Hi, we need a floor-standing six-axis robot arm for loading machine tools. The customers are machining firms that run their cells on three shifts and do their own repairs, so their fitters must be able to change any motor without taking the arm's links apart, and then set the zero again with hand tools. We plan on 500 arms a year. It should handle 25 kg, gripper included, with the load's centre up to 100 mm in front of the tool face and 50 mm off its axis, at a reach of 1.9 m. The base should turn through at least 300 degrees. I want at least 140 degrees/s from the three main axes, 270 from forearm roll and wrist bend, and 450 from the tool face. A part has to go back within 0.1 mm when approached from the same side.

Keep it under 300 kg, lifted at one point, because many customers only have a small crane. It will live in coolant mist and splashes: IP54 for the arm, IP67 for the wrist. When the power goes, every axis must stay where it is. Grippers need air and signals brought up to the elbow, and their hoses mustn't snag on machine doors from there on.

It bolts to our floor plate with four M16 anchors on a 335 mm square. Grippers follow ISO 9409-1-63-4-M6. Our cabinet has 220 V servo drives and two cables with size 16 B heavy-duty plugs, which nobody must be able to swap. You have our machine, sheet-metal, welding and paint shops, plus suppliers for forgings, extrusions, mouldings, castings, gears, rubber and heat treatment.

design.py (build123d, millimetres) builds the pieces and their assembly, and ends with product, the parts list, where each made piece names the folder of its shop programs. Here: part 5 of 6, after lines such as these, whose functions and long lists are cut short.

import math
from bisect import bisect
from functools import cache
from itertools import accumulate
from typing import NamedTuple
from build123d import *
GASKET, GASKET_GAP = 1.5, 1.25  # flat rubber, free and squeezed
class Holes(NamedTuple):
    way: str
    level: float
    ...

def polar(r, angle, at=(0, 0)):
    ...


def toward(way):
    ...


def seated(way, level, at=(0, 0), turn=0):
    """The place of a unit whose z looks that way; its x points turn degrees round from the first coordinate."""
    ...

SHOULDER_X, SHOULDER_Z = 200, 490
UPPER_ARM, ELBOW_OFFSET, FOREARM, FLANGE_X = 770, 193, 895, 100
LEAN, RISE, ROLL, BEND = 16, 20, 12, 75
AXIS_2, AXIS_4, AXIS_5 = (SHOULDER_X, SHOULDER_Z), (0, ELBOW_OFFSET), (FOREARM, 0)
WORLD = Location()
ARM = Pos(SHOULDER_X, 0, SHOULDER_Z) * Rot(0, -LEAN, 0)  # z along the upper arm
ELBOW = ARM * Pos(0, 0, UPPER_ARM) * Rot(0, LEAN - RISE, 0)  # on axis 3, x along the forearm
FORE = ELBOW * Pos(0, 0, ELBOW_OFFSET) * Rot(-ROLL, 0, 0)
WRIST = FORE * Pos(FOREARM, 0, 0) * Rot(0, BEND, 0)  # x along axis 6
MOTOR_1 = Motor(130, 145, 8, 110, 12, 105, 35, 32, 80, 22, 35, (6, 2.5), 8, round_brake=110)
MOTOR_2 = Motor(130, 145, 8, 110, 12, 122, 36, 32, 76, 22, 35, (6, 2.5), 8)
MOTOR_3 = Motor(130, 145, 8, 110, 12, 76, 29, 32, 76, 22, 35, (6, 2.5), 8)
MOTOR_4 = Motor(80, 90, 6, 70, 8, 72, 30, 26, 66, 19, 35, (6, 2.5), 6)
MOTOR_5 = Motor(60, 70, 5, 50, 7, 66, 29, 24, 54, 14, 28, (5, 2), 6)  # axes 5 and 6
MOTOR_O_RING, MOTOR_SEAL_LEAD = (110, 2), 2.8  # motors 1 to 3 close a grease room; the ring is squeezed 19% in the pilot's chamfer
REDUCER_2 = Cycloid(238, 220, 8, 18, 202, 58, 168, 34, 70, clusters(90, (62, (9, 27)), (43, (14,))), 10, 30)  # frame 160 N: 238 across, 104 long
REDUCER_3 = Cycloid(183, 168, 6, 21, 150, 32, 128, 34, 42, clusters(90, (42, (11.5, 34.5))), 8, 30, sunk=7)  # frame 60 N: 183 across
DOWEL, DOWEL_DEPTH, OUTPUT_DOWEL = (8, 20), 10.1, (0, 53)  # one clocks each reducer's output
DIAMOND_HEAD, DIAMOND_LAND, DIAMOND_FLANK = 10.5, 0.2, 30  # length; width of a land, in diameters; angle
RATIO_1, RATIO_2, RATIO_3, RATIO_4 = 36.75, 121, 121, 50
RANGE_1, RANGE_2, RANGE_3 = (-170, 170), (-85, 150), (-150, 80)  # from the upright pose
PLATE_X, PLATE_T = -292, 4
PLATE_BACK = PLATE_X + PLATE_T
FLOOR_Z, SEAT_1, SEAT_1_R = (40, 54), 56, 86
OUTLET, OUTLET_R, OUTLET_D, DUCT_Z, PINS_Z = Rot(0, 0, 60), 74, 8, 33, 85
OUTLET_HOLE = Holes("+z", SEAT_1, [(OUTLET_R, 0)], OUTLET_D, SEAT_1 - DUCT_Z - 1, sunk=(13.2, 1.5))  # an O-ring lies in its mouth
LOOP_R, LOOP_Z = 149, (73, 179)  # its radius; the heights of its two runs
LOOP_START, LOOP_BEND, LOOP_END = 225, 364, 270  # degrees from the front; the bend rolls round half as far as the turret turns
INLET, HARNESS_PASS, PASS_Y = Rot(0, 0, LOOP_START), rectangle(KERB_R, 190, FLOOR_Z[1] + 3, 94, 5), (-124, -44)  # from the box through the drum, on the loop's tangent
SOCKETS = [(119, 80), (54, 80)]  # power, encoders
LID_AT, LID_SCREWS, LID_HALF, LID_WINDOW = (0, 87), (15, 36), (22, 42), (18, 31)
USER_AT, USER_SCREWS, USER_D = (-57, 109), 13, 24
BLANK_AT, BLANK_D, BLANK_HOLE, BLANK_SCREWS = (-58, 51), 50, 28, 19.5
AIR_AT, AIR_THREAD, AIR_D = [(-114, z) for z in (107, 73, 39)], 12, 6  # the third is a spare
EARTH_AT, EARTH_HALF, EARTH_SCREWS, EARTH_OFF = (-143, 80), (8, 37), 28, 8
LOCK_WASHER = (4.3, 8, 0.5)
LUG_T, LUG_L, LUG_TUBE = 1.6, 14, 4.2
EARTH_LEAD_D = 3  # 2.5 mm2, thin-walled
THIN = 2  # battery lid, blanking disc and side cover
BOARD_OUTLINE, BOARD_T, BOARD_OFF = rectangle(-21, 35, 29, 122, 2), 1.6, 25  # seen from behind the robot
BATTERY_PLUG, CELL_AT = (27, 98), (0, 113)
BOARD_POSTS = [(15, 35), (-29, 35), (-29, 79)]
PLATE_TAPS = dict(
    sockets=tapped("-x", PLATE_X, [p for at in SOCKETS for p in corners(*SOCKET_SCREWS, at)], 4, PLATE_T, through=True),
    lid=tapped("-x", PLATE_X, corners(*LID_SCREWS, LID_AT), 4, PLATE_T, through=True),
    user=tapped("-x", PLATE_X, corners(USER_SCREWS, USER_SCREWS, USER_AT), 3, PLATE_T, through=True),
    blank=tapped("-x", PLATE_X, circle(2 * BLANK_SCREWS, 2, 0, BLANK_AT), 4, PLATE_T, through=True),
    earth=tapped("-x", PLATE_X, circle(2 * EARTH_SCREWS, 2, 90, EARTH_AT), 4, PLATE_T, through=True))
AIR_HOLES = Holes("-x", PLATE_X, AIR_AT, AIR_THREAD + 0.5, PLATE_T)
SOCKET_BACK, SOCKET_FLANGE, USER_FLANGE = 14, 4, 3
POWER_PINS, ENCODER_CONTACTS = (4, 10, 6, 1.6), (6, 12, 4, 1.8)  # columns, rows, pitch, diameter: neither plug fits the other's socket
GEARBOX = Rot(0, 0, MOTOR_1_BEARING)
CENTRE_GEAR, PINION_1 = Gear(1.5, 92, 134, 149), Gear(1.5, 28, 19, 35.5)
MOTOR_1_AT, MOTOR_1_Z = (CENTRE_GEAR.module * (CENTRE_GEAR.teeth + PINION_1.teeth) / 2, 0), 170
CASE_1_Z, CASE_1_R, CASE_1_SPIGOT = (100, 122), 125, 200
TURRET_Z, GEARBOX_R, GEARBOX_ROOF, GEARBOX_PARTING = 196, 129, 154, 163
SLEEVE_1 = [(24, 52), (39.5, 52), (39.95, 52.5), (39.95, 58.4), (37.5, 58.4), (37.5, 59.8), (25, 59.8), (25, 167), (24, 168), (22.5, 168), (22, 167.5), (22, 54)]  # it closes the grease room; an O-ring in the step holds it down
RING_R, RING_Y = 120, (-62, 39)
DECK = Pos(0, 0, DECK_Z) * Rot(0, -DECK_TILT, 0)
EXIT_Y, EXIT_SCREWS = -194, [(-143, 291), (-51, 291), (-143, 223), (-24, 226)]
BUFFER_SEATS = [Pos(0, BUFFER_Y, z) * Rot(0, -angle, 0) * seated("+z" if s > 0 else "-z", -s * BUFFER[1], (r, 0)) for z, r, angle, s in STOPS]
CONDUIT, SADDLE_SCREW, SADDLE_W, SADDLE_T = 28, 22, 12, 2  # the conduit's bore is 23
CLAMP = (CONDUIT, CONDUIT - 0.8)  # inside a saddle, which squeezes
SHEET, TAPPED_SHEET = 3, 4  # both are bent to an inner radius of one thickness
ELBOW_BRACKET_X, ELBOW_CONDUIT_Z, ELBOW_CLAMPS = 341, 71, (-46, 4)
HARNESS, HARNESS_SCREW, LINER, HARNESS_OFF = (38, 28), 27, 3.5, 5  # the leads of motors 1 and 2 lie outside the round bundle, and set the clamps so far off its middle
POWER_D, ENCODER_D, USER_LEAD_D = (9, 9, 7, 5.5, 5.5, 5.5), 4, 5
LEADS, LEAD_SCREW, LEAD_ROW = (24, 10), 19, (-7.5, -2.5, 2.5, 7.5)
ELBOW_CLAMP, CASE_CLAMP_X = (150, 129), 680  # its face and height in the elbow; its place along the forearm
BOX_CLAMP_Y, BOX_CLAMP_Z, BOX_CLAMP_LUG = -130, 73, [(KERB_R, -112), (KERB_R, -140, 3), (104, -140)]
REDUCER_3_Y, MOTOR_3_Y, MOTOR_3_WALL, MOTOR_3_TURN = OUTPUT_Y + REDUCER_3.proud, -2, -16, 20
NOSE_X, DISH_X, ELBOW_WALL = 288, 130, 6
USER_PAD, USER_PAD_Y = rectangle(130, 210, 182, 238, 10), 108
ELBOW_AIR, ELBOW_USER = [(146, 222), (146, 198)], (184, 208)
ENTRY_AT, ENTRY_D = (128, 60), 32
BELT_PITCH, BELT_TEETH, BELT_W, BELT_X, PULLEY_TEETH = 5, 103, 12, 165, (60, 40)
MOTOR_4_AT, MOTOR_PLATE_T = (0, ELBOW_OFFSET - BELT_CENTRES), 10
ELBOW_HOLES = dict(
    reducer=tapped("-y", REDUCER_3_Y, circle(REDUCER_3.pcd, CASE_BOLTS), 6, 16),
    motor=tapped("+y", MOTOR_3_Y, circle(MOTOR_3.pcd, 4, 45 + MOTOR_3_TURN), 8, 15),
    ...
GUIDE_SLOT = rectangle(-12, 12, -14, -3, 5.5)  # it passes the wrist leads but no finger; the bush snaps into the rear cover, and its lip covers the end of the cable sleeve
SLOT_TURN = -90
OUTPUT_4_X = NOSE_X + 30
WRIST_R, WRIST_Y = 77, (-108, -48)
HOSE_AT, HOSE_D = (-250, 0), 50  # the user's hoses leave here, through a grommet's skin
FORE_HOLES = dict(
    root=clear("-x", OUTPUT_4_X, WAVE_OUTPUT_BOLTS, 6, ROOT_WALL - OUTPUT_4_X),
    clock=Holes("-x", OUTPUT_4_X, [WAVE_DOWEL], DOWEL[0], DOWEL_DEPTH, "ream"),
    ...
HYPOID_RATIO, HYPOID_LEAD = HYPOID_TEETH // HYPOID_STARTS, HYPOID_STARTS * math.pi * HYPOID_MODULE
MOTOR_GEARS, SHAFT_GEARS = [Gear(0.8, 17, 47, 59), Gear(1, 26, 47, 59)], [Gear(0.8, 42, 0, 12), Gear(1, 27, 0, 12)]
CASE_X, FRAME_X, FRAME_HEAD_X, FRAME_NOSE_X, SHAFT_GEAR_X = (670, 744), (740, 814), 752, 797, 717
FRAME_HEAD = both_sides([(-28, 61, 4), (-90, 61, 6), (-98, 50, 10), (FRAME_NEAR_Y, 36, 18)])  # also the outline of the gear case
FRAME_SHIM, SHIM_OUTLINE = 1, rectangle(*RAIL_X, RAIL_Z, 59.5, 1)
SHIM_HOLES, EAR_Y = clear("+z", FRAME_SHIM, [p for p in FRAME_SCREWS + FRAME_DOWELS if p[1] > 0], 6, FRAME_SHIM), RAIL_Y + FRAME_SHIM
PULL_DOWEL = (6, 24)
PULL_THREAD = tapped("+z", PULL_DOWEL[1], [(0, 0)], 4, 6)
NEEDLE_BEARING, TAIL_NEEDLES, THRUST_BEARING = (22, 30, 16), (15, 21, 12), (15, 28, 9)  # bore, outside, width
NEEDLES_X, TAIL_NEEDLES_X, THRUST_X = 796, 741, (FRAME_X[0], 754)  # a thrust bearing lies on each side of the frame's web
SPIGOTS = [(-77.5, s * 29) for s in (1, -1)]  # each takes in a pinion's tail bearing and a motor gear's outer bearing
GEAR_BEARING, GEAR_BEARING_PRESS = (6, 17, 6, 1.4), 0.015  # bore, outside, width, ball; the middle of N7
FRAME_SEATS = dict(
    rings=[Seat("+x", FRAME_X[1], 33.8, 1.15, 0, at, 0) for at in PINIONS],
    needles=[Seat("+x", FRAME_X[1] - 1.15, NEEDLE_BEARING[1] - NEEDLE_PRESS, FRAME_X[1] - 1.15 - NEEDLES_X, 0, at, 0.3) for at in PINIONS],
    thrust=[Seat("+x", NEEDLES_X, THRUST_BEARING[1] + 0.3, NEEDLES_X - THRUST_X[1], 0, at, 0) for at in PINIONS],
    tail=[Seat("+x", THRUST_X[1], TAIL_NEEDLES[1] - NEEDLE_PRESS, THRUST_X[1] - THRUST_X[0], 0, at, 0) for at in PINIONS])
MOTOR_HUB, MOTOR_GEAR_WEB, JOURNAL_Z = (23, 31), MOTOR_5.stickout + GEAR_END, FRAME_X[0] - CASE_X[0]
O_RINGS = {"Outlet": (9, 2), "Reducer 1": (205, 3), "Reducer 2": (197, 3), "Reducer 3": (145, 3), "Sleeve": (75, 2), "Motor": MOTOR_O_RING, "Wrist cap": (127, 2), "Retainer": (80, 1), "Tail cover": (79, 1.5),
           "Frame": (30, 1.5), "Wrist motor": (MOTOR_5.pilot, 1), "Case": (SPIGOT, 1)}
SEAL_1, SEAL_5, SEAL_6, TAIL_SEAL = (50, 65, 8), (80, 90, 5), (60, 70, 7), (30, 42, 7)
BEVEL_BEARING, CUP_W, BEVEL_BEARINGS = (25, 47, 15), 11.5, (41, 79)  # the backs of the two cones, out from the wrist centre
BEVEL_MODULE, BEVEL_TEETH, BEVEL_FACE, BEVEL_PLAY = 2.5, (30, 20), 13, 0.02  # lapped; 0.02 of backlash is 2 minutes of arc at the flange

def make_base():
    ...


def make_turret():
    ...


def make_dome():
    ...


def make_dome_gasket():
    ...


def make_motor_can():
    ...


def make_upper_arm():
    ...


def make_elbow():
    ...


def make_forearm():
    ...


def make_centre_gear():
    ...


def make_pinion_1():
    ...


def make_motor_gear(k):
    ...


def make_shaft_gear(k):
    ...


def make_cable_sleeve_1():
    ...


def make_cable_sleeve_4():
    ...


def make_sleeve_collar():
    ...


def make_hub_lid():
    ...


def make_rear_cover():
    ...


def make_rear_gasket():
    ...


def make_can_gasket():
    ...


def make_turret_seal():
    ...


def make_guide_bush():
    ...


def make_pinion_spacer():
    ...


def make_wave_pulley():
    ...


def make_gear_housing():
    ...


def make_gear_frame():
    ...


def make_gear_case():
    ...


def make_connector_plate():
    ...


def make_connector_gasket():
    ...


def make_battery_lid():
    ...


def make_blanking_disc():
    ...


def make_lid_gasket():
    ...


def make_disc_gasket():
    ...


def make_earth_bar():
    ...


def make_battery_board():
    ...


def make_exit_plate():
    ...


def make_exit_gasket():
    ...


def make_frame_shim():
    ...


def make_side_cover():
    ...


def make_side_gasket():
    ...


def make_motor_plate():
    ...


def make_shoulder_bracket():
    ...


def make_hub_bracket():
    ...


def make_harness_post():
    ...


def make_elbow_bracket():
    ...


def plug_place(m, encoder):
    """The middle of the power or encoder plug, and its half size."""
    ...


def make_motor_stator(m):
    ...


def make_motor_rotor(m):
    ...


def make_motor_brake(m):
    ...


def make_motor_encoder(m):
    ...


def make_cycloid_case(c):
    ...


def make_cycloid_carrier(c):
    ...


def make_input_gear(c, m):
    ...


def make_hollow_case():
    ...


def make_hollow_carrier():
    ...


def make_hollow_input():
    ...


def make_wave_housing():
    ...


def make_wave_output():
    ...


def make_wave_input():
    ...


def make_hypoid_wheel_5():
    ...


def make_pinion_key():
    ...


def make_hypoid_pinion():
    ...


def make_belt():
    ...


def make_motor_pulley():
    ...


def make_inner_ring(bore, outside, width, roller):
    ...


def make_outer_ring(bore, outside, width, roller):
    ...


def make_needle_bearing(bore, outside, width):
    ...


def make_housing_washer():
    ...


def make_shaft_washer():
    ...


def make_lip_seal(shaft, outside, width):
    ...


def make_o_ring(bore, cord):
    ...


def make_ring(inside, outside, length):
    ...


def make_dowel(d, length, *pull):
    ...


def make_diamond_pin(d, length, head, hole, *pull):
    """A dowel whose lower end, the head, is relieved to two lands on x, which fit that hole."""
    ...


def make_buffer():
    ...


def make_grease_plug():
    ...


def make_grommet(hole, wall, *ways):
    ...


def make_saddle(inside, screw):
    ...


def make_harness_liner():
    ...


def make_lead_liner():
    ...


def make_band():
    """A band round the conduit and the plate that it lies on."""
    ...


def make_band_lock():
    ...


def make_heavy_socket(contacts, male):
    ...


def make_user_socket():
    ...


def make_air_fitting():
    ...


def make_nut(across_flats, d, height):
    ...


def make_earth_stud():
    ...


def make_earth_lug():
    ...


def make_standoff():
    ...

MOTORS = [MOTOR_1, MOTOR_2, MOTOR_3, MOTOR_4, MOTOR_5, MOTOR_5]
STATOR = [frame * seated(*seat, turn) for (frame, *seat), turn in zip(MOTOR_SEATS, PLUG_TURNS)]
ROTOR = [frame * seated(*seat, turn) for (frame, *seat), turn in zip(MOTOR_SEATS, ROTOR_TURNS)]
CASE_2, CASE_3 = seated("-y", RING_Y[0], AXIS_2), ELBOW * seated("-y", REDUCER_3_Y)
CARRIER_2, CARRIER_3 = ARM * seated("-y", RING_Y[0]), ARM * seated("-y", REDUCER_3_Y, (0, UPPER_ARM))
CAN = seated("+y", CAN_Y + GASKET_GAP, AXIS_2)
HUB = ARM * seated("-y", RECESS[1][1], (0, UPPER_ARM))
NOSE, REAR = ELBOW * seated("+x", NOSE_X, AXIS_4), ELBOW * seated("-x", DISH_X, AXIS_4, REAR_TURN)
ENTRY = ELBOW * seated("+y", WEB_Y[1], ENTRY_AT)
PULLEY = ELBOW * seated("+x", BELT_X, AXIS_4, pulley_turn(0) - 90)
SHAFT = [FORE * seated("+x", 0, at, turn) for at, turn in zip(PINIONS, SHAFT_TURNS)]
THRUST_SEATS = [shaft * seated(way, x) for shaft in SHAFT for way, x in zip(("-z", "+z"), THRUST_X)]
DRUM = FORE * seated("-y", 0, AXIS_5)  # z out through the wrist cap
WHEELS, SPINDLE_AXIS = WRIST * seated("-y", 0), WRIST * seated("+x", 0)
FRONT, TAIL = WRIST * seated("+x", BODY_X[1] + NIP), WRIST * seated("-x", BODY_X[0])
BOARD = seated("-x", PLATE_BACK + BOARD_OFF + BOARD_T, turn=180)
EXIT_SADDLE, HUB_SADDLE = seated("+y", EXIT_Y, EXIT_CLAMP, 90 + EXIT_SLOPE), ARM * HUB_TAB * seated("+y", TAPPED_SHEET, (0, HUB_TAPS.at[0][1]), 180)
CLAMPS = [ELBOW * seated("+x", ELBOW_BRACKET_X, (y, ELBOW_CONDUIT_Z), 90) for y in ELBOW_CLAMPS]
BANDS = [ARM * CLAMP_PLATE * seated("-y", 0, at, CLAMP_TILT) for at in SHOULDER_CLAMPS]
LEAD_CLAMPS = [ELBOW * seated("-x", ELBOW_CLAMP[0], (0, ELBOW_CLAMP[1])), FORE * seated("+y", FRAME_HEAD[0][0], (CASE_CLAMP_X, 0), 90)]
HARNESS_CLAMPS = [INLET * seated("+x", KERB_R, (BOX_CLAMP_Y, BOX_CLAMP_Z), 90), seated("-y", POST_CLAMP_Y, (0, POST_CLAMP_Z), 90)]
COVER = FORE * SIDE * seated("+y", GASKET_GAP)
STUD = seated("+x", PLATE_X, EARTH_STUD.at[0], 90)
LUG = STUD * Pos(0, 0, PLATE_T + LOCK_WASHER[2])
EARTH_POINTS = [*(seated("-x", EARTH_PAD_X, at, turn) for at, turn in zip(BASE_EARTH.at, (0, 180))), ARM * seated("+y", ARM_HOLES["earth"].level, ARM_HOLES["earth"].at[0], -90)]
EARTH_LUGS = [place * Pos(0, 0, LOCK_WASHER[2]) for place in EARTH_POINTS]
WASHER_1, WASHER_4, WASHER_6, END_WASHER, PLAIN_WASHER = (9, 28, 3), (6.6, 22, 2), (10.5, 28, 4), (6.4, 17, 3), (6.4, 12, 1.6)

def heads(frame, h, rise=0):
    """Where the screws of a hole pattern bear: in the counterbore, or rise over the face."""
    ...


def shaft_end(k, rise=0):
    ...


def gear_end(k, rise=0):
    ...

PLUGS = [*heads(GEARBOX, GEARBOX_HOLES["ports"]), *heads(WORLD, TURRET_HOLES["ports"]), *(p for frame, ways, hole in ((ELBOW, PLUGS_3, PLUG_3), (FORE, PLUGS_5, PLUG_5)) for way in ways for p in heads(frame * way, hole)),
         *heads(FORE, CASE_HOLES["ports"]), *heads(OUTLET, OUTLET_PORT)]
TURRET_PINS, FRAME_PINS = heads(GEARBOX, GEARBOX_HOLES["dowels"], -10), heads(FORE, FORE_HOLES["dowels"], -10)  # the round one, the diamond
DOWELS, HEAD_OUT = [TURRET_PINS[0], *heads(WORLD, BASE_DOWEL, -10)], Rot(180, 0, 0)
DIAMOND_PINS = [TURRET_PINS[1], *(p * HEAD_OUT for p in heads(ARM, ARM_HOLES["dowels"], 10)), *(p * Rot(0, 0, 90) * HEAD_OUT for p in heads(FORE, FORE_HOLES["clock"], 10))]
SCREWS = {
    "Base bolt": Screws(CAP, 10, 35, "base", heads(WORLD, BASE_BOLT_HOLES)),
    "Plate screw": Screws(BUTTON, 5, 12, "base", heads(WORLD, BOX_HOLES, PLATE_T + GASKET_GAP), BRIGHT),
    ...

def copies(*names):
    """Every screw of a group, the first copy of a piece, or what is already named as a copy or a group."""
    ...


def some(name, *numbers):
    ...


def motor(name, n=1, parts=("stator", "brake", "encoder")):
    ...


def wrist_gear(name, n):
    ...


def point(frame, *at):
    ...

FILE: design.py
def along(frame, *way):
    """A direction or a move given in that frame; its z if none is given."""
    return [round(v, 6) for v in (frame * Pos(*(way or (0, 0, 1)))).position - frame.position]


def hinge(name, on, moves, place, *travel):
    return {"name": name, "type": "hinge", "on": on, "moves": moves, "at": point(place, 0, 0, 0), "axis": along(place), **({"range": list(travel)} if travel else {})}


JOINTS = [
    hinge("axis 1", "base", "turret", Pos(0, 0, CASE_1_Z[0]), *RANGE_1),
    hinge("axis 2", "turret", "upper arm", seated("+y", RING_Y[0], AXIS_2), *(LEAN + end for end in RANGE_2)),
    hinge("axis 3", "upper arm", "elbow", ELBOW * seated("+y", REDUCER_3_Y), *(RISE - LEAN + end for end in RANGE_3)),
    hinge("axis 4", "elbow", "forearm", NOSE, ROLL - 190, ROLL + 190),
    hinge("axis 5", "forearm", "wrist", WRIST * seated("+y", WRIST_Y[1]), -BEND - 130, -BEND + 130),
    hinge("axis 6", "wrist", "flange", FRONT, -360, 360),
    *(hinge(f"rotor {k + 1}", on, f"rotor {k + 1}", ROTOR[k]) for k, on in enumerate(("turret", "turret", "elbow", "elbow", "forearm", "forearm"))),
    hinge("input 1", "turret", "input 1", Pos(0, 0, CENTRE_GEAR.start)), hinge("input 4", "elbow", "input 4", PULLEY),
    *(hinge(f"pinion {k + 5}", "forearm", f"pinion {k + 5}", SHAFT[k] * Pos(0, 0, NEEDLES_X + NEEDLE_BEARING[2] / 2)) for k in (0, 1)),
    hinge("bevel shaft", "wrist", "bevel shaft", WRIST * seated("+y", -sum(BEVEL_BEARINGS) / 2))]
SPUR_1, BELT_4, BEVEL_6 = CENTRE_GEAR.teeth / PINION_1.teeth, PULLEY_TEETH[0] / PULLEY_TEETH[1], BEVEL_TEETH[0] / BEVEL_TEETH[1]
SPUR_5, SPUR_6 = (b.teeth / a.teeth for a, b in zip(MOTOR_GEARS, SHAFT_GEARS))


def couple(follows, drive, ratio, *between, **more):
    return {"follows": follows, "drive": drive, **({"ratio": ratio} if ratio else {}), "between": copies(*between), **more}


COUPLES = [
    couple("input 1", "axis 1", -RATIO_1, "Reducer 1 input", "Reducer 1 carrier", unit=True),
    couple("rotor 1", "input 1", SPUR_1, "Motor 1 pinion", "Centre gear"),
    couple("rotor 2", "axis 2", -RATIO_2, "Reducer 2 input gear", "Reducer 2 carrier", unit=True),
    couple("rotor 3", "axis 3", RATIO_3, "Reducer 3 input gear", "Reducer 3 carrier", unit=True),
    couple("input 4", "axis 4", -RATIO_4, "Reducer 4 wave generator", "Reducer 4 output", unit=True),
    couple("rotor 4", "input 4", 0, "Motor pulley", "Wave pulley", belt="Timing belt-1"),
    couple("pinion 5", "axis 5", HYPOID_RATIO, "Hypoid pinion 5", "Hypoid wheel 5"),
    couple("rotor 5", "pinion 5", -SPUR_5, "Motor gear 5", "Shaft gear 5"),
    couple("bevel shaft", "axis 6", -BEVEL_6, "Bevel pinion", "Bevel wheel"),
    couple("pinion 6", "bevel shaft", -HYPOID_RATIO, "Hypoid pinion 6", "Hypoid wheel 6"),
    couple("rotor 6", "pinion 6", -SPUR_6, "Motor gear", "Shaft gear")]


def drive(axis, name, n, torque, gearing, efficiency, peak, speed, **more):
    """Rated torque from the motor's; the peak is what the gearing allows."""
    return {"joint": f"axis {axis}", "by": motor(name, n, ("stator", "rotor")), "rated": int(torque * gearing * efficiency), "peak": peak, "speed": speed, "brake": True, **more}


DRIVES = [drive(1, "Motor 1", 1, 8, RATIO_1 * SPUR_1, 0.8, 2000, 160), drive(2, "Motor 2", 1, 14.3, RATIO_2, 0.85, 3600, 160), drive(3, "Motor 3", 1, 4.8, RATIO_3, 0.85, 1250, 169),
          drive(4, "Motor 4", 1, 2.39, RATIO_4 * BELT_4, 0.68, 350, 301), drive(5, "Wrist motor", 1, 1.27, HYPOID_RATIO * SPUR_5, 0.6, 170, 342),
          drive(6, "Wrist motor", 2, 1.27, HYPOID_RATIO * BEVEL_6 * SPUR_6, 0.58, 100, 520, **{"with": "axis 5"})]


# ======== Order of assembly ========

def first(*names):
    return {"put": copies(*names)}


def put(frame, way, travel, *names):
    return {"put": copies(*names), "from": along(frame, *toward(way)), "travel": travel}

def thread_in(frame, moves, *names):
    """A way in of several straight moves, from the place outward."""
    return {"put": copies(*names), "path": [along(frame, *move) for move in moves]}


def screw(name, travel=60):
    return put(SCREWS[name].places[0], "+z", SCREWS[name].length + travel, name)


def plug(*numbers):
    return [put(PLUGS[n - 1], "+z", 60, f"Grease plug-{n}") for n in numbers]


def group(name, *steps):
    return {"group": name, "steps": list(steps)}


def whole(name, n=1):
    return first(*motor(name, n, ("stator", "rotor", "brake", "encoder")))


def rings(name, n=1):
    return [f"{name} outer ring-{n}", f"{name} inner ring-{n}"]


def shoulder_drive(n, case):
    """The reducer and the motor of axis 2 or 3, each made ready on the bench."""
    return [group(f"reducer {n}", first(f"Reducer {n} case", f"Reducer {n} carrier"), put(case, "-z", 60, f"Reducer {n} O-ring")),
            group(f"motor {n}", whole(f"Motor {n}"), put(ROTOR[n - 1], "+z", 50, f"Reducer {n} input gear"), screw(f"Input gear {n} screw"), put(ROTOR[n - 1], "+z", 60, f"Motor O-ring-{n}"))]


def thrust(*numbers):
    return [f"Thrust bearing {part} washer-{n}" for n in numbers for part in ("housing", "shaft")]


def wrist_drive(n):
    return group(f"motor {n + 4}", whole("Wrist motor", n), put(FORE, "+x", 40, wrist_gear("Motor", n)), screw(f"Motor gear {n + 4} screw"), put(FORE, "+x", 90, f"Wrist motor O-ring-{n}"))


ORDER = [
    group("motor 1", whole("Motor 1"), put(WORLD, "-z", 50, "Motor 1 pinion"), put(WORLD, "-z", 20, "Pinion washer"), screw("Pinion screw"), put(WORLD, "-z", 60, "Motor O-ring-1")),
    group("gear housing", first("Gear housing"), put(WORLD, "-z", 60, "Sleeve seal"), *plug(1, 2)),
    group("reducer 1", first("Reducer 1 case", "Reducer 1 carrier", "Reducer 1 input"), put(WORLD, "+z", 30, "Centre gear"), screw("Centre gear screw"), put(WORLD, "+z", 50, "Reducer 1 O-ring")),
    group("turret", first("Turret"), put(WORLD, "-z", 50, "Dowel-1", "Diamond pin-1"), put(WORLD, "-z", 60, "Turret seal"), *plug(3, 4, 5, 6), put(WORLD, "-z", 200, "@gear housing"), put(WORLD, "-z", 60, "@reducer 1"), screw("Turret bolt")),
    *shoulder_drive(2, CASE_2), *shoulder_drive(3, CASE_3),
    group("reducer 4", first("Reducer 4 housing", "Reducer 4 output", "Reducer 4 wave generator"), put(ELBOW, "-x", 30, "Wave pulley"), screw("Wave pulley screw", 90)),
    group("motor 4", whole("Motor 4"), put(ELBOW, "-x", 60, "Motor plate"), screw("Motor 4 screw", 130), put(ELBOW, "-x", 50, "Motor pulley"), put(ELBOW, "-x", 20, "Motor pulley washer"), screw("Motor pulley screw")),
    group("rear cover", first("Rear cover"), put(REAR, "+z", 40, "Guide bush")),
    group("elbow", first("Elbow"), *plug(7, 8), put(ELBOW, "-y", 90, "@reducer 3"), screw("Reducer 3 screw"), put(ELBOW, "+y", 170, "@motor 3"), screw("Motor 3 screw", 130),
          put(ELBOW, "+x", 150, "@reducer 4"), screw("Reducer 4 screw"), put(ELBOW, "+x", 180, "@motor 4"), {"put": ["Timing belt-1"], "in_place": "threaded"},
          put(ELBOW, "+x", 140, *some("Motor plate washer", 1, 2, 3, 4)), screw("Motor plate screw", 130),
          put(ELBOW, "+y", 70, "Grommet"), put(ELBOW, "+y", 40, "User socket-2", *some("Air fitting", 4, 5)), screw("Elbow user screw"), put(ELBOW, "+y", 90, "Elbow bracket"), screw("Elbow bracket screw")),
    group("retainer", first("Bearing retainer"), put(WRIST, "+x", 20, "Flange seal")),
    group("spindle", first("Tool flange"), put(WRIST, "-x", 160, "@retainer"), put(WRIST, "-x", 150, *rings("Flange bearing")), put(WRIST, "-x", 160, "Retainer O-ring"),
          put(WRIST, "-x", 140, "Spindle spacer"), put(WRIST, "+y", 40, "Spindle key")),
    group("tail cover", first("Tail cover"), put(TAIL, "+z", 20, "Tail seal"), put(TAIL, "-z", 30, "Tail cover O-ring")),
    group("wrist", first("Wrist body"), put(WRIST, "-y", 40, "Seal sleeve"), thread_in(WRIST, [(0, 59.5, 0), (-100, 0, 0)], "Bevel pinion"), put(WRIST, "-y", 70, "Bevel shim-1"), put(WRIST, "-y", 70, *rings("Bevel bearing")),
          put(WRIST, "-y", 50, "Inner spacer", "Outer spacer"), put(WRIST, "-y", 50, *rings("Bevel bearing", 2)), put(WRIST, "+x", 160, "@spindle"), screw("Retainer screw"), put(WRIST, "-x", 100, "Bevel wheel"),
          put(WRIST, "-x", 40, *rings("Tail bearing")), put(WRIST, "-x", 40, "Lock nut"), put(TAIL, "+z", 40, "@tail cover"), screw("Tail cover screw"), put(WRIST, "-y", 20, *some("Wheel dowel", 1, 2))),
    group("cable sleeve", first("Forearm cable sleeve"), put(FORE, "+x", 30, "Sleeve collar")),
    group("wrist cap", first("Wrist cap"), put(DRUM, "-z", 20, "Wrist cap O-ring")),
    group("forearm", first("Forearm"), *plug(9, 10), put(FORE, "-x", 30, "Diamond pin-4"), put(FORE, "-x", 40, "@cable sleeve"), put(DRUM, "+z", 80, "Wrist seal"), put(DRUM, "+z", 80, *rings("Wrist bearing")),
          put(DRUM, "+z", 60, "Clamp ring"), screw("Clamp ring screw")),
    wrist_drive(1), wrist_drive(2), group("gear case", first("Gear case"), *plug(11, 12)),
    group("gear frame", first("Gear frame"), put(FORE, "-x", 30, *some("Pinion tail bearing", 1, 2)), *(put(FORE, "-x", 30, *rings("Gear bearing", n)) for n in (1, 2)), put(FORE, "+x", 70, *thrust(2, 4)),
          put(FORE, "+x", 30, *some("Pinion needle bearing", 1, 2)), put(FORE, "+x", 20, *some("Frame O-ring", 1, 2)), put(FORE, "+x", 120, "Hypoid pinion 5", "Hypoid pinion 6"),
          put(FORE, "-x", 30, *some("Pinion spacer", 1, 2)), put(FORE, "-x", 30, *thrust(1, 3)), put(FORE, "-x", 40, *some("Case O-ring", 1, 2)),
          *(thread_in(SHAFT[n - 1], [(5, 0, 0), (0, 0, -50)], f"Pinion key-{n}") for n in (1, 2)), put(FORE, "-x", 50, "Shaft gear 5", "Shaft gear"), put(FORE, "-x", 30, *some("Shaft gear washer", 1, 2)),
          screw("Shaft gear 5 screw"), screw("Shaft gear 6 screw"), put(FORE, "-x", 50, "@gear case"), screw("Gear case screw", 90),
          put(FORE, "-x", 90, "@motor 5"), put(FORE, "-x", 90, "@motor 6"), screw("Wrist motor screw", 120)),
    group("connector plate", first("Connector plate"), put(WORLD, "-x", 20, "Earth stud"), put(WORLD, "-x", 30, "Heavy-duty socket", "Encoder socket"), screw("Socket screw"), put(WORLD, "-x", 70, "User socket-1", *some("Air fitting", 1, 2, 3)), screw("Base user screw"),
          put(WORLD, "+x", 20, *some("Air fitting nut", 1, 2, 3)), *(put(WORLD, "+x", 20, name) for name in ("Earth lock washer-3", "Earth lug", "Earth nut")),
          put(WORLD, "+x", 30, *some("Standoff", 1, 2, 3)), screw("Standoff screw"), put(WORLD, "+x", 20, "Battery board"), screw("Board screw"),
          put(WORLD, "-x", 60, "Lid gasket", "Disc gasket"), put(WORLD, "-x", 60, "Battery lid", "Blanking disc"), screw("Lid screw"),
          put(WORLD, "-x", 60, *some("Earth bar spacer", 1, 2)), put(WORLD, "-x", 60, "Earth bar"), put(WORLD, "-x", 60, *some("Earth lock washer", 1, 2)), screw("Earth bar screw")),
    group("exit plate", first("Exit plate"), put(WORLD, "+y", 20, "Conduit clamp-3"), screw("Exit saddle screw")),
    group("shoulder bracket", first("Shoulder bracket"), {"put": some("Band clamp", 1, 2), "in_place": "threaded"}, put(BANDS[0], "-x", 40, *some("Band lock", 1, 2))),
    group("hub bracket", first("Hub bracket"), put(HUB_SADDLE, "+z", 20, "Conduit clamp-4"), screw("Hub saddle screw")),
    first("Base"), *plug(13), put(WORLD, "+z", 160, "Outlet O-ring", "Dowel-2"), put(WORLD, "+z", 180, "Base cable sleeve"), put(WORLD, "+z", 180, "Sleeve O-ring"),
    put(WORLD, "+z", 200, "@turret"), screw("Base bolt"), put(WORLD, "+z", 260, "@motor 1"), screw("Motor 1 screw", 200),
    put(WORLD, "-y", 200, "@reducer 2"), screw("Reducer 2 screw"), put(WORLD, "+y", 240, "@motor 2"), screw("Motor 2 screw", 200), put(CAN, "+z", 200, "Can gasket"), put(CAN, "+z", 200, "Motor can"), screw("Can screw", 200),
    group("upper arm", first("Upper arm"), put(ARM, "+y", 40, *some("Diamond pin", 2, 3)), *(put(ARM * seat, "+z", 40, f"Stop buffer-{n + 1}") for n, seat in enumerate(BUFFER_SEATS))),
    put(ARM, "-y", 160, "@upper arm"), screw("Shoulder bolt", 120), put(ELBOW, "+y", 330, "@elbow"), screw("Elbow bolt", 120), put(HUB, "+z", 110, "Hub lid"), screw("Hub lid screw", 110),
    put(FORE, "+x", 200, "@forearm"), thread_in(FORE, [(45, 0, 0), (0, -22, 0), (240, 0, 0), (0, 200, 0)], "Forearm bolt"),
    put(DRUM, "-z", 170, "@wrist"), put(DRUM, "+z", 60, "Hypoid wheel 5"), screw("Wheel 5 screw"),
    put(FORE, "+y", 150, *some("Frame shim", 1, 2)), thread_in(FORE, [(-46, 0, 0), (0, 56, 0), (12, 0, 0), (0, 170, 0)], "@gear frame"), put(FORE, "+y", 150, "Frame dowel", "Frame diamond pin"), screw("Frame screw", 150),
    put(DRUM, "+z", 50, "Bevel shim-2"), put(DRUM, "+z", 60, "Hypoid wheel 6"), put(DRUM, "+z", 30, "Wheel 6 washer"), screw("Wheel 6 screw"), put(DRUM, "+z", 40, "@wrist cap"), screw("Wrist cap screw"),
    *(put(place, "+z", 90, f"{name}-{n + 1}") for n, place in enumerate(LEAD_CLAMPS) for name in ("Lead liner", "Lead clamp")), screw("Elbow clamp screw", 90), screw("Case clamp screw"),
    put(REAR, "+z", 70, "Rear gasket"), put(REAR, "+z", 70, "@rear cover"), screw("Rear cover screw"),
    group("side cover", first("Side cover"), put(COVER, "+z", 20, "Hose grommet")), put(FORE, "+y", 160, "Side gasket"), put(FORE, "+y", 160, "@side cover"), screw("Side cover screw"),
    put(ARM, "-y", 90, "@shoulder bracket"), thread_in(ARM, [(0, 0, 32), (0, -70, 0)], "@hub bracket"), screw("Arm bracket screw"), put(ELBOW, "+x", 40, *some("Conduit clamp", 1, 2)), screw("Elbow saddle screw"),
    *(put(place, "+z", 120, name) for n, place in enumerate(EARTH_POINTS) for name in (f"Earth lock washer-{n + 4}", f"Earth lug-{n + 2}")), screw("Base earth screw", 120), screw("Arm earth screw", 90),
    put(INLET, "+x", 170, "Harness liner-1"), put(INLET, "+x", 170, "Harness clamp-1"), screw("Box clamp screw", 170),
    group("harness post", first("Harness post"), put(WORLD, "-y", 60, "Harness liner-2"), put(WORLD, "-y", 60, "Harness clamp-2"), screw("Post clamp screw")),
    {**thread_in(WORLD, [(0, 0, 69), (55, 65, 0), (0, 0, 150)], "@harness post"), "turn": {"at": [0, 0, MOTOR_1_Z], "axis": [0, 0, 1], "angle": -25}}, screw("Post screw", 150),
    put(WORLD, "-y", 70, "Exit gasket"), put(WORLD, "-y", 70, "@exit plate"), screw("Exit plate screw"), put(WORLD, "-x", 20, "Connector gasket"), put(WORLD, "-x", 60, "@connector plate"), screw("Plate screw"),
    *(thread_in(DECK, [(0, 0, 40), (-30, 0, 0), (0, 0, 70)], name) for name in ("Dome gasket", "Dome")), screw("Dome screw", 90)]


# ======== Harness

def run(body, frame, *rows):
    """Stations of a way, each a place and a heading in that frame."""
    return [(body, Vector(point(frame, *row[:3])), Vector(along(frame, *row[3:])).normalized()) for row in rows]


def clamped(body, clamp, *places):
    """Stations of a conduit that lies in that saddle or band."""
    return run(body, clamp, *((0, y, CONDUIT / 2, 0, 1, 0) for y in places))


def looped(body, angle, z, climb=0):
    """A station of the loop round axis 1; climb is 0 on the lower run and 180 on the upper."""
    on, up = polar(1, climb)
    return run(body, Rot(0, 0, angle), (LOOP_R, 0, z, 0, on, up))[0]


def loop_bend(body, climb):
    """A station of the half circle between the two runs."""
    r = (LOOP_Z[1] - LOOP_Z[0]) / 2
    on, z = polar(r, climb - 90, (0, LOOP_Z[0] + r))
    return looped(body, LOOP_BEND + math.degrees(on / LOOP_R), z, climb)


CLAMPED_X, BOX_TURN_R = ELBOW_BRACKET_X + CONDUIT / 2, 25
# In the loop the leads are drag-chain types. They lie greased and without ties in a loose braided sleeve, which is left undrawn
BASE_WAY = [*run("base", INLET, *((LOOP_R, BOX_CLAMP_Y + y, BOX_CLAMP_Z + HARNESS_OFF, 0, 1, 0) for y in (-SADDLE_W / 2, SADDLE_W / 2, 60))),
            *(looped("base", LOOP_START + (LOOP_BEND - LOOP_START) * k / 5, LOOP_Z[0]) for k in range(5)),
            *(loop_bend("base" if climb <= 90 else "turret", climb) for climb in range(0, 181, 45)),
            *(looped("turret", LOOP_BEND + (LOOP_END - LOOP_BEND) * k / 3, LOOP_Z[1], 180) for k in (1, 2)),
            *run("turret", WORLD, *((s * SADDLE_W / 2, -LOOP_R, LOOP_Z[1], -1, 0, 0) for s in (1, -1)), (-52, -139, 208, -0.45, 0.24, 0.86))]
# Each conduit is clamped on both sides of its axis, and nothing slides. With bends of three diameters the lower loop needs up to 459 mm over the range of axis 2
# and has 466
TURRET_WAY = run("turret", WORLD, (-84, -120, 239, -0.86, 0.36, 0.36), (-121, -129, 244, -0.65, -0.76, -0.05), (-121, -169, 240, 0.65, -0.76, -0.1), (-97, -180, 238, 1, 0, 0.03))
LOWER_CONDUIT = [*clamped("turret", EXIT_SADDLE, -16, 22),
                 *run("turret", WORLD, (-1, -190, 287, 0.75, -0.46, 0.49), (25, -218, 306, 0.44, -0.82, 0.38), (34, -250, 321, 0.05, -0.97, 0.46), (44, -290, 355, 0.33, -0.53, 0.77),
                      (69, -306, 394, 0.66, -0.1, 0.76), (112, -297, 429, 0.81, 0.41, 0.44)),
                 *run("upper arm", ARM, (-59, -264, -31, 0.6, 0.64, -0.12), (-23, -215, -20, 0.43, 0.78, 0.48)), *clamped("upper arm", BANDS[1], -6), *clamped("upper arm", BANDS[0], 6),
                 *run("upper arm", ARM, (4, -150, 100, 0, 0.03, 1))]
UPPER_CONDUIT = [*run("upper arm", ARM, (3, -149, 140, 0, 0, 1), (0, -147, 400, 0, 0, 1), (0, -144, 590, 0, 0.08, 1), (0, -138, 657, 0, 0, 1)), *clamped("upper arm", HUB_SADDLE, -6, 6),  # it sleeves the leads through the ribs
                 *run("upper arm", ARM, (27, -224, 789, 0.39, -0.72, 0.58), (101, -278, 853, 0.91, -0.11, 0.4)),
                 *run("elbow", ELBOW, (215, -237, 94, 0.78, 0.63, -0.05), (293, -160, 80, 0.76, 0.62, -0.17), *((CLAMPED_X, y, ELBOW_CONDUIT_Z, 0, 1, 0) for y in (ELBOW_CLAMPS[0] - 6, 30)))]
FAR_SIDE_WAY = run("elbow", ELBOW, (CLAMPED_X, 45, ELBOW_CONDUIT_Z, 0, 1, 0), (310, 90, 66, -1, 0, -0.1), (200, 96, ENTRY_AT[1], -1, 0, 0))
ENTRY_WAY = run("elbow", ELBOW, (164, 98, ENTRY_AT[1], -1, 0, 0), (ENTRY_AT[0], 64, ENTRY_AT[1], 0, -1, 0), (ENTRY_AT[0], 52, ENTRY_AT[1], 0, -1, 0))
TRUNK = [BASE_WAY, TURRET_WAY, LOWER_CONDUIT, UPPER_CONDUIT, FAR_SIDE_WAY, ENTRY_WAY]
PAST_BELT_X = ELBOW_CLAMP[0] - LEADS[1] / 2
BUNDLE, LAY_START, LAY_D = 21.5, 166, (5.5, 4, 5.5, 4, 5.5, 4, 6, 4, 6, 5)  # ten leads lie side by side round the middle one
LAY = [polar((BUNDLE - d) / 2, LAY_START + 360 * (sum(LAY_D[:k]) + (d - LAY_D[0]) / 2) / sum(LAY_D)) for k, d in enumerate(LAY_D)]


def strand(ways, across):
    """One lead of the bundle, which lies without twist, across from the middle of those ways."""
    side, before, out = Vector(polar(1, LOOP_START)), BASE_WAY[0][2], []
    for body, at, way in (station for stations in ways for station in stations):
        side, before = side - (before + way) * (side.dot(way) / (1 + before.dot(way))), way
        out.append((body, at + side * across[0] + way.cross(side) * across[1], way))
    return out


def from_plate(y, z, back, across):
    """From the back of a socket or fitting to the clamp in the box; from the right side, round behind the battery board."""
    centre, drop = (LOOP_R + across[0] + BOX_TURN_R, BOX_CLAMP_Y - SADDLE_W / 2), z + across[1] - BOX_CLAMP_Z - HARNESS_OFF
    turn = [(*polar(BOX_TURN_R, a, centre), z - part * drop, *polar(1, a - 90), -drop / 100) for a, part in ((-45, 0.6), (-112, 0.87))]
    return run("base", WORLD, (PLATE_X + back, y, z, 1, 0, 0)) + run("base", INLET, *(turn if y < 0 else []))


def to_plug(k, encoder, way):
    at, size = plug_place(MOTORS[k], encoder)
    body = ("turret", "elbow", "forearm")[k // 2]
    return run(body, STATOR[k], (*(at - toward(way) * (size + 2 * (way[1] == "z"))), *toward(way)))


def through_axis_4(across, fold):
    """From the clamp in the elbow to the one on the gear case, and back round the height fold."""
    slot, y, turn = DISH_X - sum(p[1] for p in GUIDE_SLOT) / 4, FRAME_HEAD[0][0] + LEADS[1] / 2, CASE_CLAMP_X + SADDLE_W / 2
    r = fold - across
    return [*run("elbow", ELBOW, *((PAST_BELT_X, across, z, 0, 0, 1) for z in (98, ELBOW_CLAMP[1] + SADDLE_W / 2)), (slot, across, 165, 0, 0, 1), (slot + 27, across, ELBOW_OFFSET - 1, 1, 0, 0)),
            *run("forearm", FORE, (345, across, 0, 1, 0, 0), (550, y, across, 1, 0, 0), *((turn + abs(r) * s, y, fold - r * c, c, 0, math.copysign(s, r)) for c, s in (polar(1, a) for a in range(0, 181, 45))))]


def motor_way(k, encoder):
    """The last stretch, from the bundle to the plug."""
    s = 1 if encoder else -1
    if k == 0:
        return run("turret", WORLD, (-51 + 3 * s, -98, 262 - 2 * s, 0.15, 1, 0), (-22, -20 - 2 * s, 238 - 8 * s, 0.3, 1, 0)) + to_plug(k, encoder, "-z")
    if k == 1:
        x = SHOULDER_X - 8.5 * s
        return run("turret", WORLD, (-40 - 3 * s, -98, 248 - 2 * s, 0.35, 1, 0.1), (10, -58 + 3 * s, 240 - 4 * s, 1, 0.2, 0), (120, -10, 270 - 4 * s, 1, 0.4, 0.7), (x, 23, 360, 0, 0, 1), (x, 23, 394, 0, 0, 1), (x, 47, 416, 0, 1, 0)) + to_plug(k, encoder, "-z")
    if k < 4:
        return (run("elbow", ELBOW, (328 - 14 * (not encoder), 84 - 6 * s, 64 + 4 * s, -1, 0, 0)) if k == 3 else []) + to_plug(k, encoder, "-x")
    return through_axis_4(LEAD_ROW[2 * (k == 4) + (not encoder)], 25 if k == 4 else -21) + to_plug(k, encoder, "-z")


def at_lug(body, lug, way):
    return run(body, lug, (LUG_L, 0, LUG_TUBE / 2, way, 0, 0))


def cable(d, finish, *ways):
    return {"d": d, "finish": finish, "through": [[body, [round(v, 2) for v in at], [round(v, 4) for v in way]] for stations in ways for body, at, way in stations]}


POWER_LAY, ENCODER_LAY = [(4.5, 14.5), (-4.5, 14.5), (0, 0), LAY[0], LAY[2], LAY[4]], [(8.6, 9.4), (-8.6, 9.4), LAY[7], LAY[1], LAY[3], LAY[5]]
EARTH_GREEN, EARTH_CLAMPED = "#9ab52a plastic", (-9.2, 6)  # against the liners of both harness clamps
EARTH_LAY = [v * (POWER_D[2] + EARTH_LEAD_D) / (BUNDLE - ENCODER_D) for v in LAY[3]]  # behind an encoder lead in the conduit
LEAVES_AFTER = (1, 1, 5, 4, 6, 6)  # how many ways of the trunk each motor's leads follow
SERVICES = [(AIR_D, "#3b8fd9 plastic", AIR_AT[0], 9, LAY[6], ELBOW_AIR[0]), (AIR_D, "#3b8fd9 plastic", AIR_AT[1], 9, LAY[8], ELBOW_AIR[1]), (USER_LEAD_D, "grey rubber", USER_AT, 12, LAY[9], ELBOW_USER)]
ENTERING = [*((POWER_D[k], POWER_LAY[k]) for k in (4, 5)), *((ENCODER_D, ENCODER_LAY[k]) for k in (4, 5)), *((d, lay) for d, _, _, _, lay, _ in SERVICES)]
ENTRY_HOLES = [Holes("+z", 2.5, [point(ENTRY.inverse(), *strand(TRUNK, lay)[-1][1])[:2]], d - 0.5, 2) for d, lay in ENTERING]  # the grommet grips each lead and keeps fingers from the belt
CABLES = [
    cable(CONDUIT, "#1c1c1e plastic", LOWER_CONDUIT), cable(CONDUIT, "#1c1c1e plastic", UPPER_CONDUIT),
    *(cable(ENCODER_D if encoder else POWER_D[k], "black rubber", from_plate(SOCKETS[encoder][0], 52 + 11 * k, SOCKET_BACK, lay[k]), strand(TRUNK[:LEAVES_AFTER[k]], lay[k]), motor_way(k, encoder))
      for encoder, lay in enumerate((POWER_LAY, ENCODER_LAY)) for k in range(6)),
    *(cable(d, finish, from_plate(*at, back, lay), strand(TRUNK, lay), run("elbow", ELBOW, (PAST_BELT_X, y, 102, 0.1, 0.2, 1), (PAST_BELT_X + 2, y + 23, z - 42, 0, 0.45, 1), (x, 84, z, 0, 1, 0), (x, USER_PAD_Y - back, z, 0, 1, 0)))
      for y, (d, finish, at, back, lay, (x, z)) in zip((25, 31, 37), SERVICES)),
    *(cable(1.8, finish, run("base", BOARD, (BATTERY_PLUG[0], BATTERY_PLUG[1] + s, BOARD_T + 7, 0, 0, 1)),
            run("base", WORLD, (-283, -4, 124 + s, 0, 1, 0.2), (-266, 38, 124 + s, 1, 0.6, -0.4), (PLATE_X + SOCKET_BACK, SOCKETS[1][0] + 10, 114 - s, -1, 0, 0))) for finish, s in (("red rubber", 1.25), ("black rubber", -1.25))),
    cable(4, EARTH_GREEN, run("base", WORLD, (PLATE_X + SOCKET_BACK, SOCKETS[0][0] - 10, 116, 1, 0, 0), (-262, 98, 100, 0, -0.3, -1)), at_lug("base", LUG, -1)),
    cable(4, EARTH_GREEN, run("base", WORLD, (PLATE_X + SOCKET_BACK, SOCKETS[0][0] + 10, 44, 1, 0, 0), (-222, 118, 70, 1, -0.4, 0.7)), at_lug("base", EARTH_LUGS[0], -1)),
    cable(EARTH_LEAD_D, EARTH_GREEN, at_lug("base", EARTH_LUGS[1], 1), run("base", WORLD, (-205, 22, 98, -0.6, -1, -0.7)), strand(TRUNK[:1], EARTH_CLAMPED), strand(TRUNK[:3], EARTH_LAY)[len(BASE_WAY):],
          run("upper arm", ARM, (22, -153, 140, 0.1, 0, 1), (22, -156, 185, -0.05, -0.1, 1)), at_lug("upper arm", EARTH_LUGS[2], -1))]

if __name__ == "__main__":
    user_socket, air_fitting, grease_plug, hypoid_pinion = make_user_socket(), make_air_fitting(), make_grease_plug(), make_hypoid_pinion()
    assembly = Compound(children=[
        WORLD * make_base(),  # Base-1
        WORLD * make_connector_plate(),  # Connector plate-1
        seated("+x", PLATE_BACK) * make_connector_gasket(),  # Connector gasket-1
        seated("-x", PLATE_X, SOCKETS[0]) * make_heavy_socket(POWER_PINS, True),  # Heavy-duty socket-1
        seated("-x", PLATE_X, SOCKETS[1]) * make_heavy_socket(ENCODER_CONTACTS, False),  # Encoder socket-1
        seated("-x", PLATE_X, LID_AT) * make_lid_gasket(),  # Lid gasket-1
        seated("-x", PLATE_X - GASKET_GAP, LID_AT) * make_battery_lid(),  # Battery lid-1
        seated("-x", PLATE_X, BLANK_AT) * make_disc_gasket(),  # Disc gasket-1
        seated("-x", PLATE_X - GASKET_GAP, BLANK_AT) * make_blanking_disc(),  # Blanking disc-1
        *[place * user_socket for place in (seated("-x", PLATE_X, USER_AT), *heads(ELBOW, ELBOW_HOLES["user"]))],  # User socket
        *[place * air_fitting for place in heads(WORLD, AIR_HOLES) + heads(ELBOW, ELBOW_HOLES["air"])],  # Air fitting
        *[seated("+x", PLATE_BACK, at) * make_nut(15, AIR_THREAD, 2.5) for at in AIR_AT],  # Air fitting nut
        STUD * make_earth_stud(),  # Earth stud-1
        *[place * make_earth_lug() for place in (LUG, *EARTH_LUGS)],  # Earth lug
        LUG * Pos(0, 0, LUG_T) * make_nut(7, 4, 3.2),  # Earth nut-1
        *[place * make_ring(4.3, 8, EARTH_OFF) for place in heads(WORLD, PLATE_TAPS["earth"])],  # Earth bar spacer
        seated("-x", PLATE_X - EARTH_OFF, EARTH_AT) * make_earth_bar(),  # Earth bar-1
        *[place * make_ring(*LOCK_WASHER) for place in (*heads(WORLD, PLATE_TAPS["earth"], EARTH_OFF + SHEET), STUD * Pos(0, 0, PLATE_T), *EARTH_POINTS)],  # Earth lock washer
        *[seated("+x", PLATE_BACK, at) * make_standoff() for at in BOARD_POSTS],  # Standoff
        BOARD * make_battery_board(),  # Battery board-1
        WORLD * make_cable_sleeve_1(),  # Base cable sleeve-1
        Pos(0, 0, SLEEVE_1[3][1] + 0.8) * make_o_ring(*O_RINGS["Sleeve"]),  # Sleeve O-ring-1
        OUTLET * Pos(OUTLET_R, 0, SEAT_1 - OUTLET_HOLE.sunk[1] / 2) * make_o_ring(*O_RINGS["Outlet"]),  # Outlet O-ring-1
        WORLD * make_hollow_carrier(),  # Reducer 1 carrier-1
        GEARBOX * make_hollow_case(),  # Reducer 1 case-1
        GEARBOX * make_hollow_input(),  # Reducer 1 input-1
        GEARBOX * make_centre_gear(),  # Centre gear-1
        Pos(0, 0, CASE_1_Z[1] - 0.9) * make_o_ring(*O_RINGS["Reducer 1"]),  # Reducer 1 O-ring-1
        GEARBOX * make_gear_housing(),  # Gear housing-1
        seated("-z", GEARBOX_ROOF + SEAL_1[2]) * make_lip_seal(*SEAL_1),  # Sleeve seal-1
        *[place * make_dowel(*DOWEL) for place in DOWELS],  # Dowel
        *[place * make_diamond_pin(*DOWEL, DIAMOND_HEAD, DOWEL[0]) for place in DIAMOND_PINS],  # Diamond pin
        *[place * Pos(0, 0, -1) * grease_plug for place in PLUGS],  # Grease plug
        STATOR[0] * make_motor_stator(MOTOR_1),  # Motor 1 stator-1
        STATOR[0] * make_motor_brake(MOTOR_1),  # Motor 1 brake-1
        STATOR[0] * make_motor_encoder(MOTOR_1),  # Motor 1 encoder-1
        ROTOR[0] * make_motor_rotor(MOTOR_1),  # Motor 1 rotor-1
        ROTOR[0] * make_pinion_1(),  # Motor 1 pinion-1
        shaft_end(0) * make_ring(*WASHER_1),  # Pinion washer-1
        *[place * Pos(0, 0, MOTOR_O_RING[1] / 2) * make_o_ring(*MOTOR_O_RING) for place in STATOR[:3]],  # Motor O-ring
        WORLD * make_turret(),  # Turret-1
        WORLD * make_turret_seal(),  # Turret seal-1
        DECK * make_dome_gasket(),  # Dome gasket-1
        DECK * Pos(0, 0, GASKET_GAP) * make_dome(),  # Dome-1
        seated("-y", EXIT_Y) * Pos(0, 0, -GASKET) * make_exit_gasket(),  # Exit gasket-1
        seated("-y", EXIT_Y) * make_exit_plate(),  # Exit plate-1

        *[place * make_saddle(CLAMP, SADDLE_SCREW) for place in (*CLAMPS, EXIT_SADDLE, HUB_SADDLE)],  # Conduit clamp
        *[place * make_band() for place in BANDS],  # Band clamp
        *[place * make_band_lock() for place in BANDS],  # Band lock
        *[place * make_lead_liner() for place in LEAD_CLAMPS],  # Lead liner
        *[place * make_saddle(LEADS, LEAD_SCREW) for place in LEAD_CLAMPS],  # Lead clamp
        *[place * make_harness_liner() for place in HARNESS_CLAMPS],  # Harness liner
        WORLD * make_harness_post(),  # Harness post-1
        *[place * make_saddle(HARNESS, HARNESS_SCREW) for place in HARNESS_CLAMPS],  # Harness clamp
        CASE_2 * make_cycloid_case(REDUCER_2),  # Reducer 2 case-1
        CASE_2 * Pos(0, 0, -5) * make_o_ring(*O_RINGS["Reducer 2"]),  # Reducer 2 O-ring-1
        CARRIER_2 * make_cycloid_carrier(REDUCER_2),  # Reducer 2 carrier-1
        ROTOR[1] * make_input_gear(REDUCER_2, MOTOR_2),  # Reducer 2 input gear-1
        STATOR[1] * make_motor_stator(MOTOR_2),  # Motor 2 stator-1
        STATOR[1] * make_motor_brake(MOTOR_2),  # Motor 2 brake-1
        STATOR[1] * make_motor_encoder(MOTOR_2),  # Motor 2 encoder-1
        ROTOR[1] * make_motor_rotor(MOTOR_2),  # Motor 2 rotor-1
        CAN * Pos(0, 0, -GASKET) * make_can_gasket(),  # Can gasket-1
        CAN * make_motor_can(),  # Motor can-1
        ARM * make_upper_arm(),  # Upper arm-1
        *[ARM * seat * make_buffer() for seat in BUFFER_SEATS],  # Stop buffer
        ARM * make_shoulder_bracket(),  # Shoulder bracket-1
        ARM * make_hub_bracket(),  # Hub bracket-1
        HUB * make_hub_lid(),  # Hub lid-1
        CARRIER_3 * make_cycloid_carrier(REDUCER_3),  # Reducer 3 carrier-1
        CASE_3 * make_cycloid_case(REDUCER_3),  # Reducer 3 case-1
        CASE_3 * Pos(0, 0, -5) * make_o_ring(*O_RINGS["Reducer 3"]),  # Reducer 3 O-ring-1
        ROTOR[2] * make_input_gear(REDUCER_3, MOTOR_3),  # Reducer 3 input gear-1
        ELBOW * make_elbow(),  # Elbow-1
        STATOR[2] * make_motor_stator(MOTOR_3),  # Motor 3 stator-1
        STATOR[2] * make_motor_brake(MOTOR_3),  # Motor 3 brake-1
        STATOR[2] * make_motor_encoder(MOTOR_3),  # Motor 3 encoder-1
        ROTOR[2] * make_motor_rotor(MOTOR_3),  # Motor 3 rotor-1
        ELBOW * make_motor_plate(),  # Motor plate-1
        *[place * make_ring(*PLAIN_WASHER) for place in heads(ELBOW, ELBOW_HOLES["plate"], MOTOR_PLATE_T)],  # Motor plate washer
        STATOR[3] * make_motor_stator(MOTOR_4),  # Motor 4 stator-1
        STATOR[3] * make_motor_brake(MOTOR_4),  # Motor 4 brake-1
        STATOR[3] * make_motor_encoder(MOTOR_4),  # Motor 4 encoder-1
        ROTOR[3] * make_motor_rotor(MOTOR_4),  # Motor 4 rotor-1
        ROTOR[3] * make_motor_pulley(),  # Motor pulley-1
        shaft_end(3) * make_ring(*WASHER_4),  # Motor pulley washer-1
        ELBOW * seated("+x", BELT_X, AXIS_4, -90) * make_belt(),  # Timing belt-1
        PULLEY * make_wave_pulley(),  # Wave pulley-1
        PULLEY * Pos(0, 0, NOSE_X - BELT_X) * make_wave_input(),  # Reducer 4 wave generator-1
        NOSE * make_wave_housing(),  # Reducer 4 housing-1
        FORE * seated("+x", NOSE_X) * make_wave_output(),  # Reducer 4 output-1
        REAR * Pos(0, 0, -GASKET) * make_rear_gasket(),  # Rear gasket-1
        REAR * make_rear_cover(),  # Rear cover-1
        ELBOW * seated("-x", DISH_X, AXIS_4, SLOT_TURN) * make_guide_bush(),  # Guide bush-1
        ELBOW * make_elbow_bracket(),  # Elbow bracket-1
        ENTRY * make_grommet(ENTRY_D, ELBOW_WALL + 1, *ENTRY_HOLES),  # Grommet-1
        FORE * seated("+x", 0) * make_cable_sleeve_4(),  # Forearm cable sleeve-1
        FORE * seated("+x", OUTPUT_4_X) * make_sleeve_collar(),  # Sleeve collar-1
        FORE * make_forearm(),  # Forearm-1
        COVER * make_side_cover(),  # Side cover-1
        COVER * Pos(0, 0, -GASKET) * make_side_gasket(),  # Side gasket-1
        COVER * Pos(*HOSE_AT, THIN) * make_grommet(HOSE_D, THIN),  # Hose grommet-1
        FORE * make_gear_frame(),  # Gear frame-1
        *[FORE * Pos(0, 0, z) * seated("-y", EAR_Y) * make_frame_shim() for z in (0, -SHIM_OUTLINE[0][1] - SHIM_OUTLINE[2][1])],  # Frame shim
        FORE * make_gear_case(),  # Gear case-1
        *[FORE * seated("+x", s.level - s.depth / 2, s.at) * make_o_ring(*O_RINGS["Frame"]) for s in FRAME_SEATS["rings"]],  # Frame O-ring
        *[FORE * seated("-x", CASE_X[1] - 0.5, at) * make_o_ring(*O_RINGS["Case"]) for at in SPIGOTS],  # Case O-ring
        *[place * Pos(0, 0, 0.5) * make_o_ring(*O_RINGS["Wrist motor"]) for place in STATOR[4:]],  # Wrist motor O-ring
        FRAME_PINS[0] * make_dowel(*PULL_DOWEL, PULL_THREAD),  # Frame dowel
        FRAME_PINS[1] * make_diamond_pin(*PULL_DOWEL, DIAMOND_HEAD, FORE_HOLES["dowels"].d, PULL_THREAD),  # Frame diamond pin
        *[place * make_motor_stator(MOTOR_5) for place in STATOR[4:]],  # Wrist motor stator
        *[place * make_motor_brake(MOTOR_5) for place in STATOR[4:]],  # Wrist motor brake
        *[place * make_motor_encoder(MOTOR_5) for place in STATOR[4:]],  # Wrist motor encoder
        *[place * make_motor_rotor(MOTOR_5) for place in ROTOR[4:]],  # Wrist motor rotor
        ROTOR[4] * make_motor_gear(0),  # Motor gear 5-1
        ROTOR[5] * make_motor_gear(1),  # Motor gear-1
        *[place * Pos(0, 0, JOURNAL_Z) * make_outer_ring(*GEAR_BEARING) for place in STATOR[4:]],  # Gear bearing outer ring
        *[place * Pos(0, 0, JOURNAL_Z) * make_inner_ring(*GEAR_BEARING) for place in ROTOR[4:]],  # Gear bearing inner ring
        SHAFT[0] * Pos(0, 0, SHAFT_GEAR_X) * make_shaft_gear(0),  # Shaft gear 5-1
        SHAFT[1] * Pos(0, 0, SHAFT_GEAR_X) * make_shaft_gear(1),  # Shaft gear-1
        *[gear_end(k) * make_ring(*END_WASHER) for k in (0, 1)],  # Shaft gear washer
        *[place * Pos(0, 0, NEEDLES_X) * make_needle_bearing(*NEEDLE_BEARING) for place in SHAFT],  # Pinion needle bearing
        *[place * Pos(0, 0, TAIL_NEEDLES_X) * make_needle_bearing(*TAIL_NEEDLES) for place in SHAFT],  # Pinion tail bearing
        *[place * make_housing_washer() for place in THRUST_SEATS],  # Thrust bearing housing washer
        *[place * make_shaft_washer() for place in THRUST_SEATS],  # Thrust bearing shaft washer
        *[place * make_pinion_key() for place in SHAFT],  # Pinion key
        *[place * make_pinion_spacer() for place in SHAFT],  # Pinion spacer
        SHAFT[0] * hypoid_pinion,  # Hypoid pinion 5-1
        SHAFT[1] * hypoid_pinion,  # Hypoid pinion 6-1
        WHEELS * make_hypoid_wheel_5(),  # Hypoid wheel 5-1
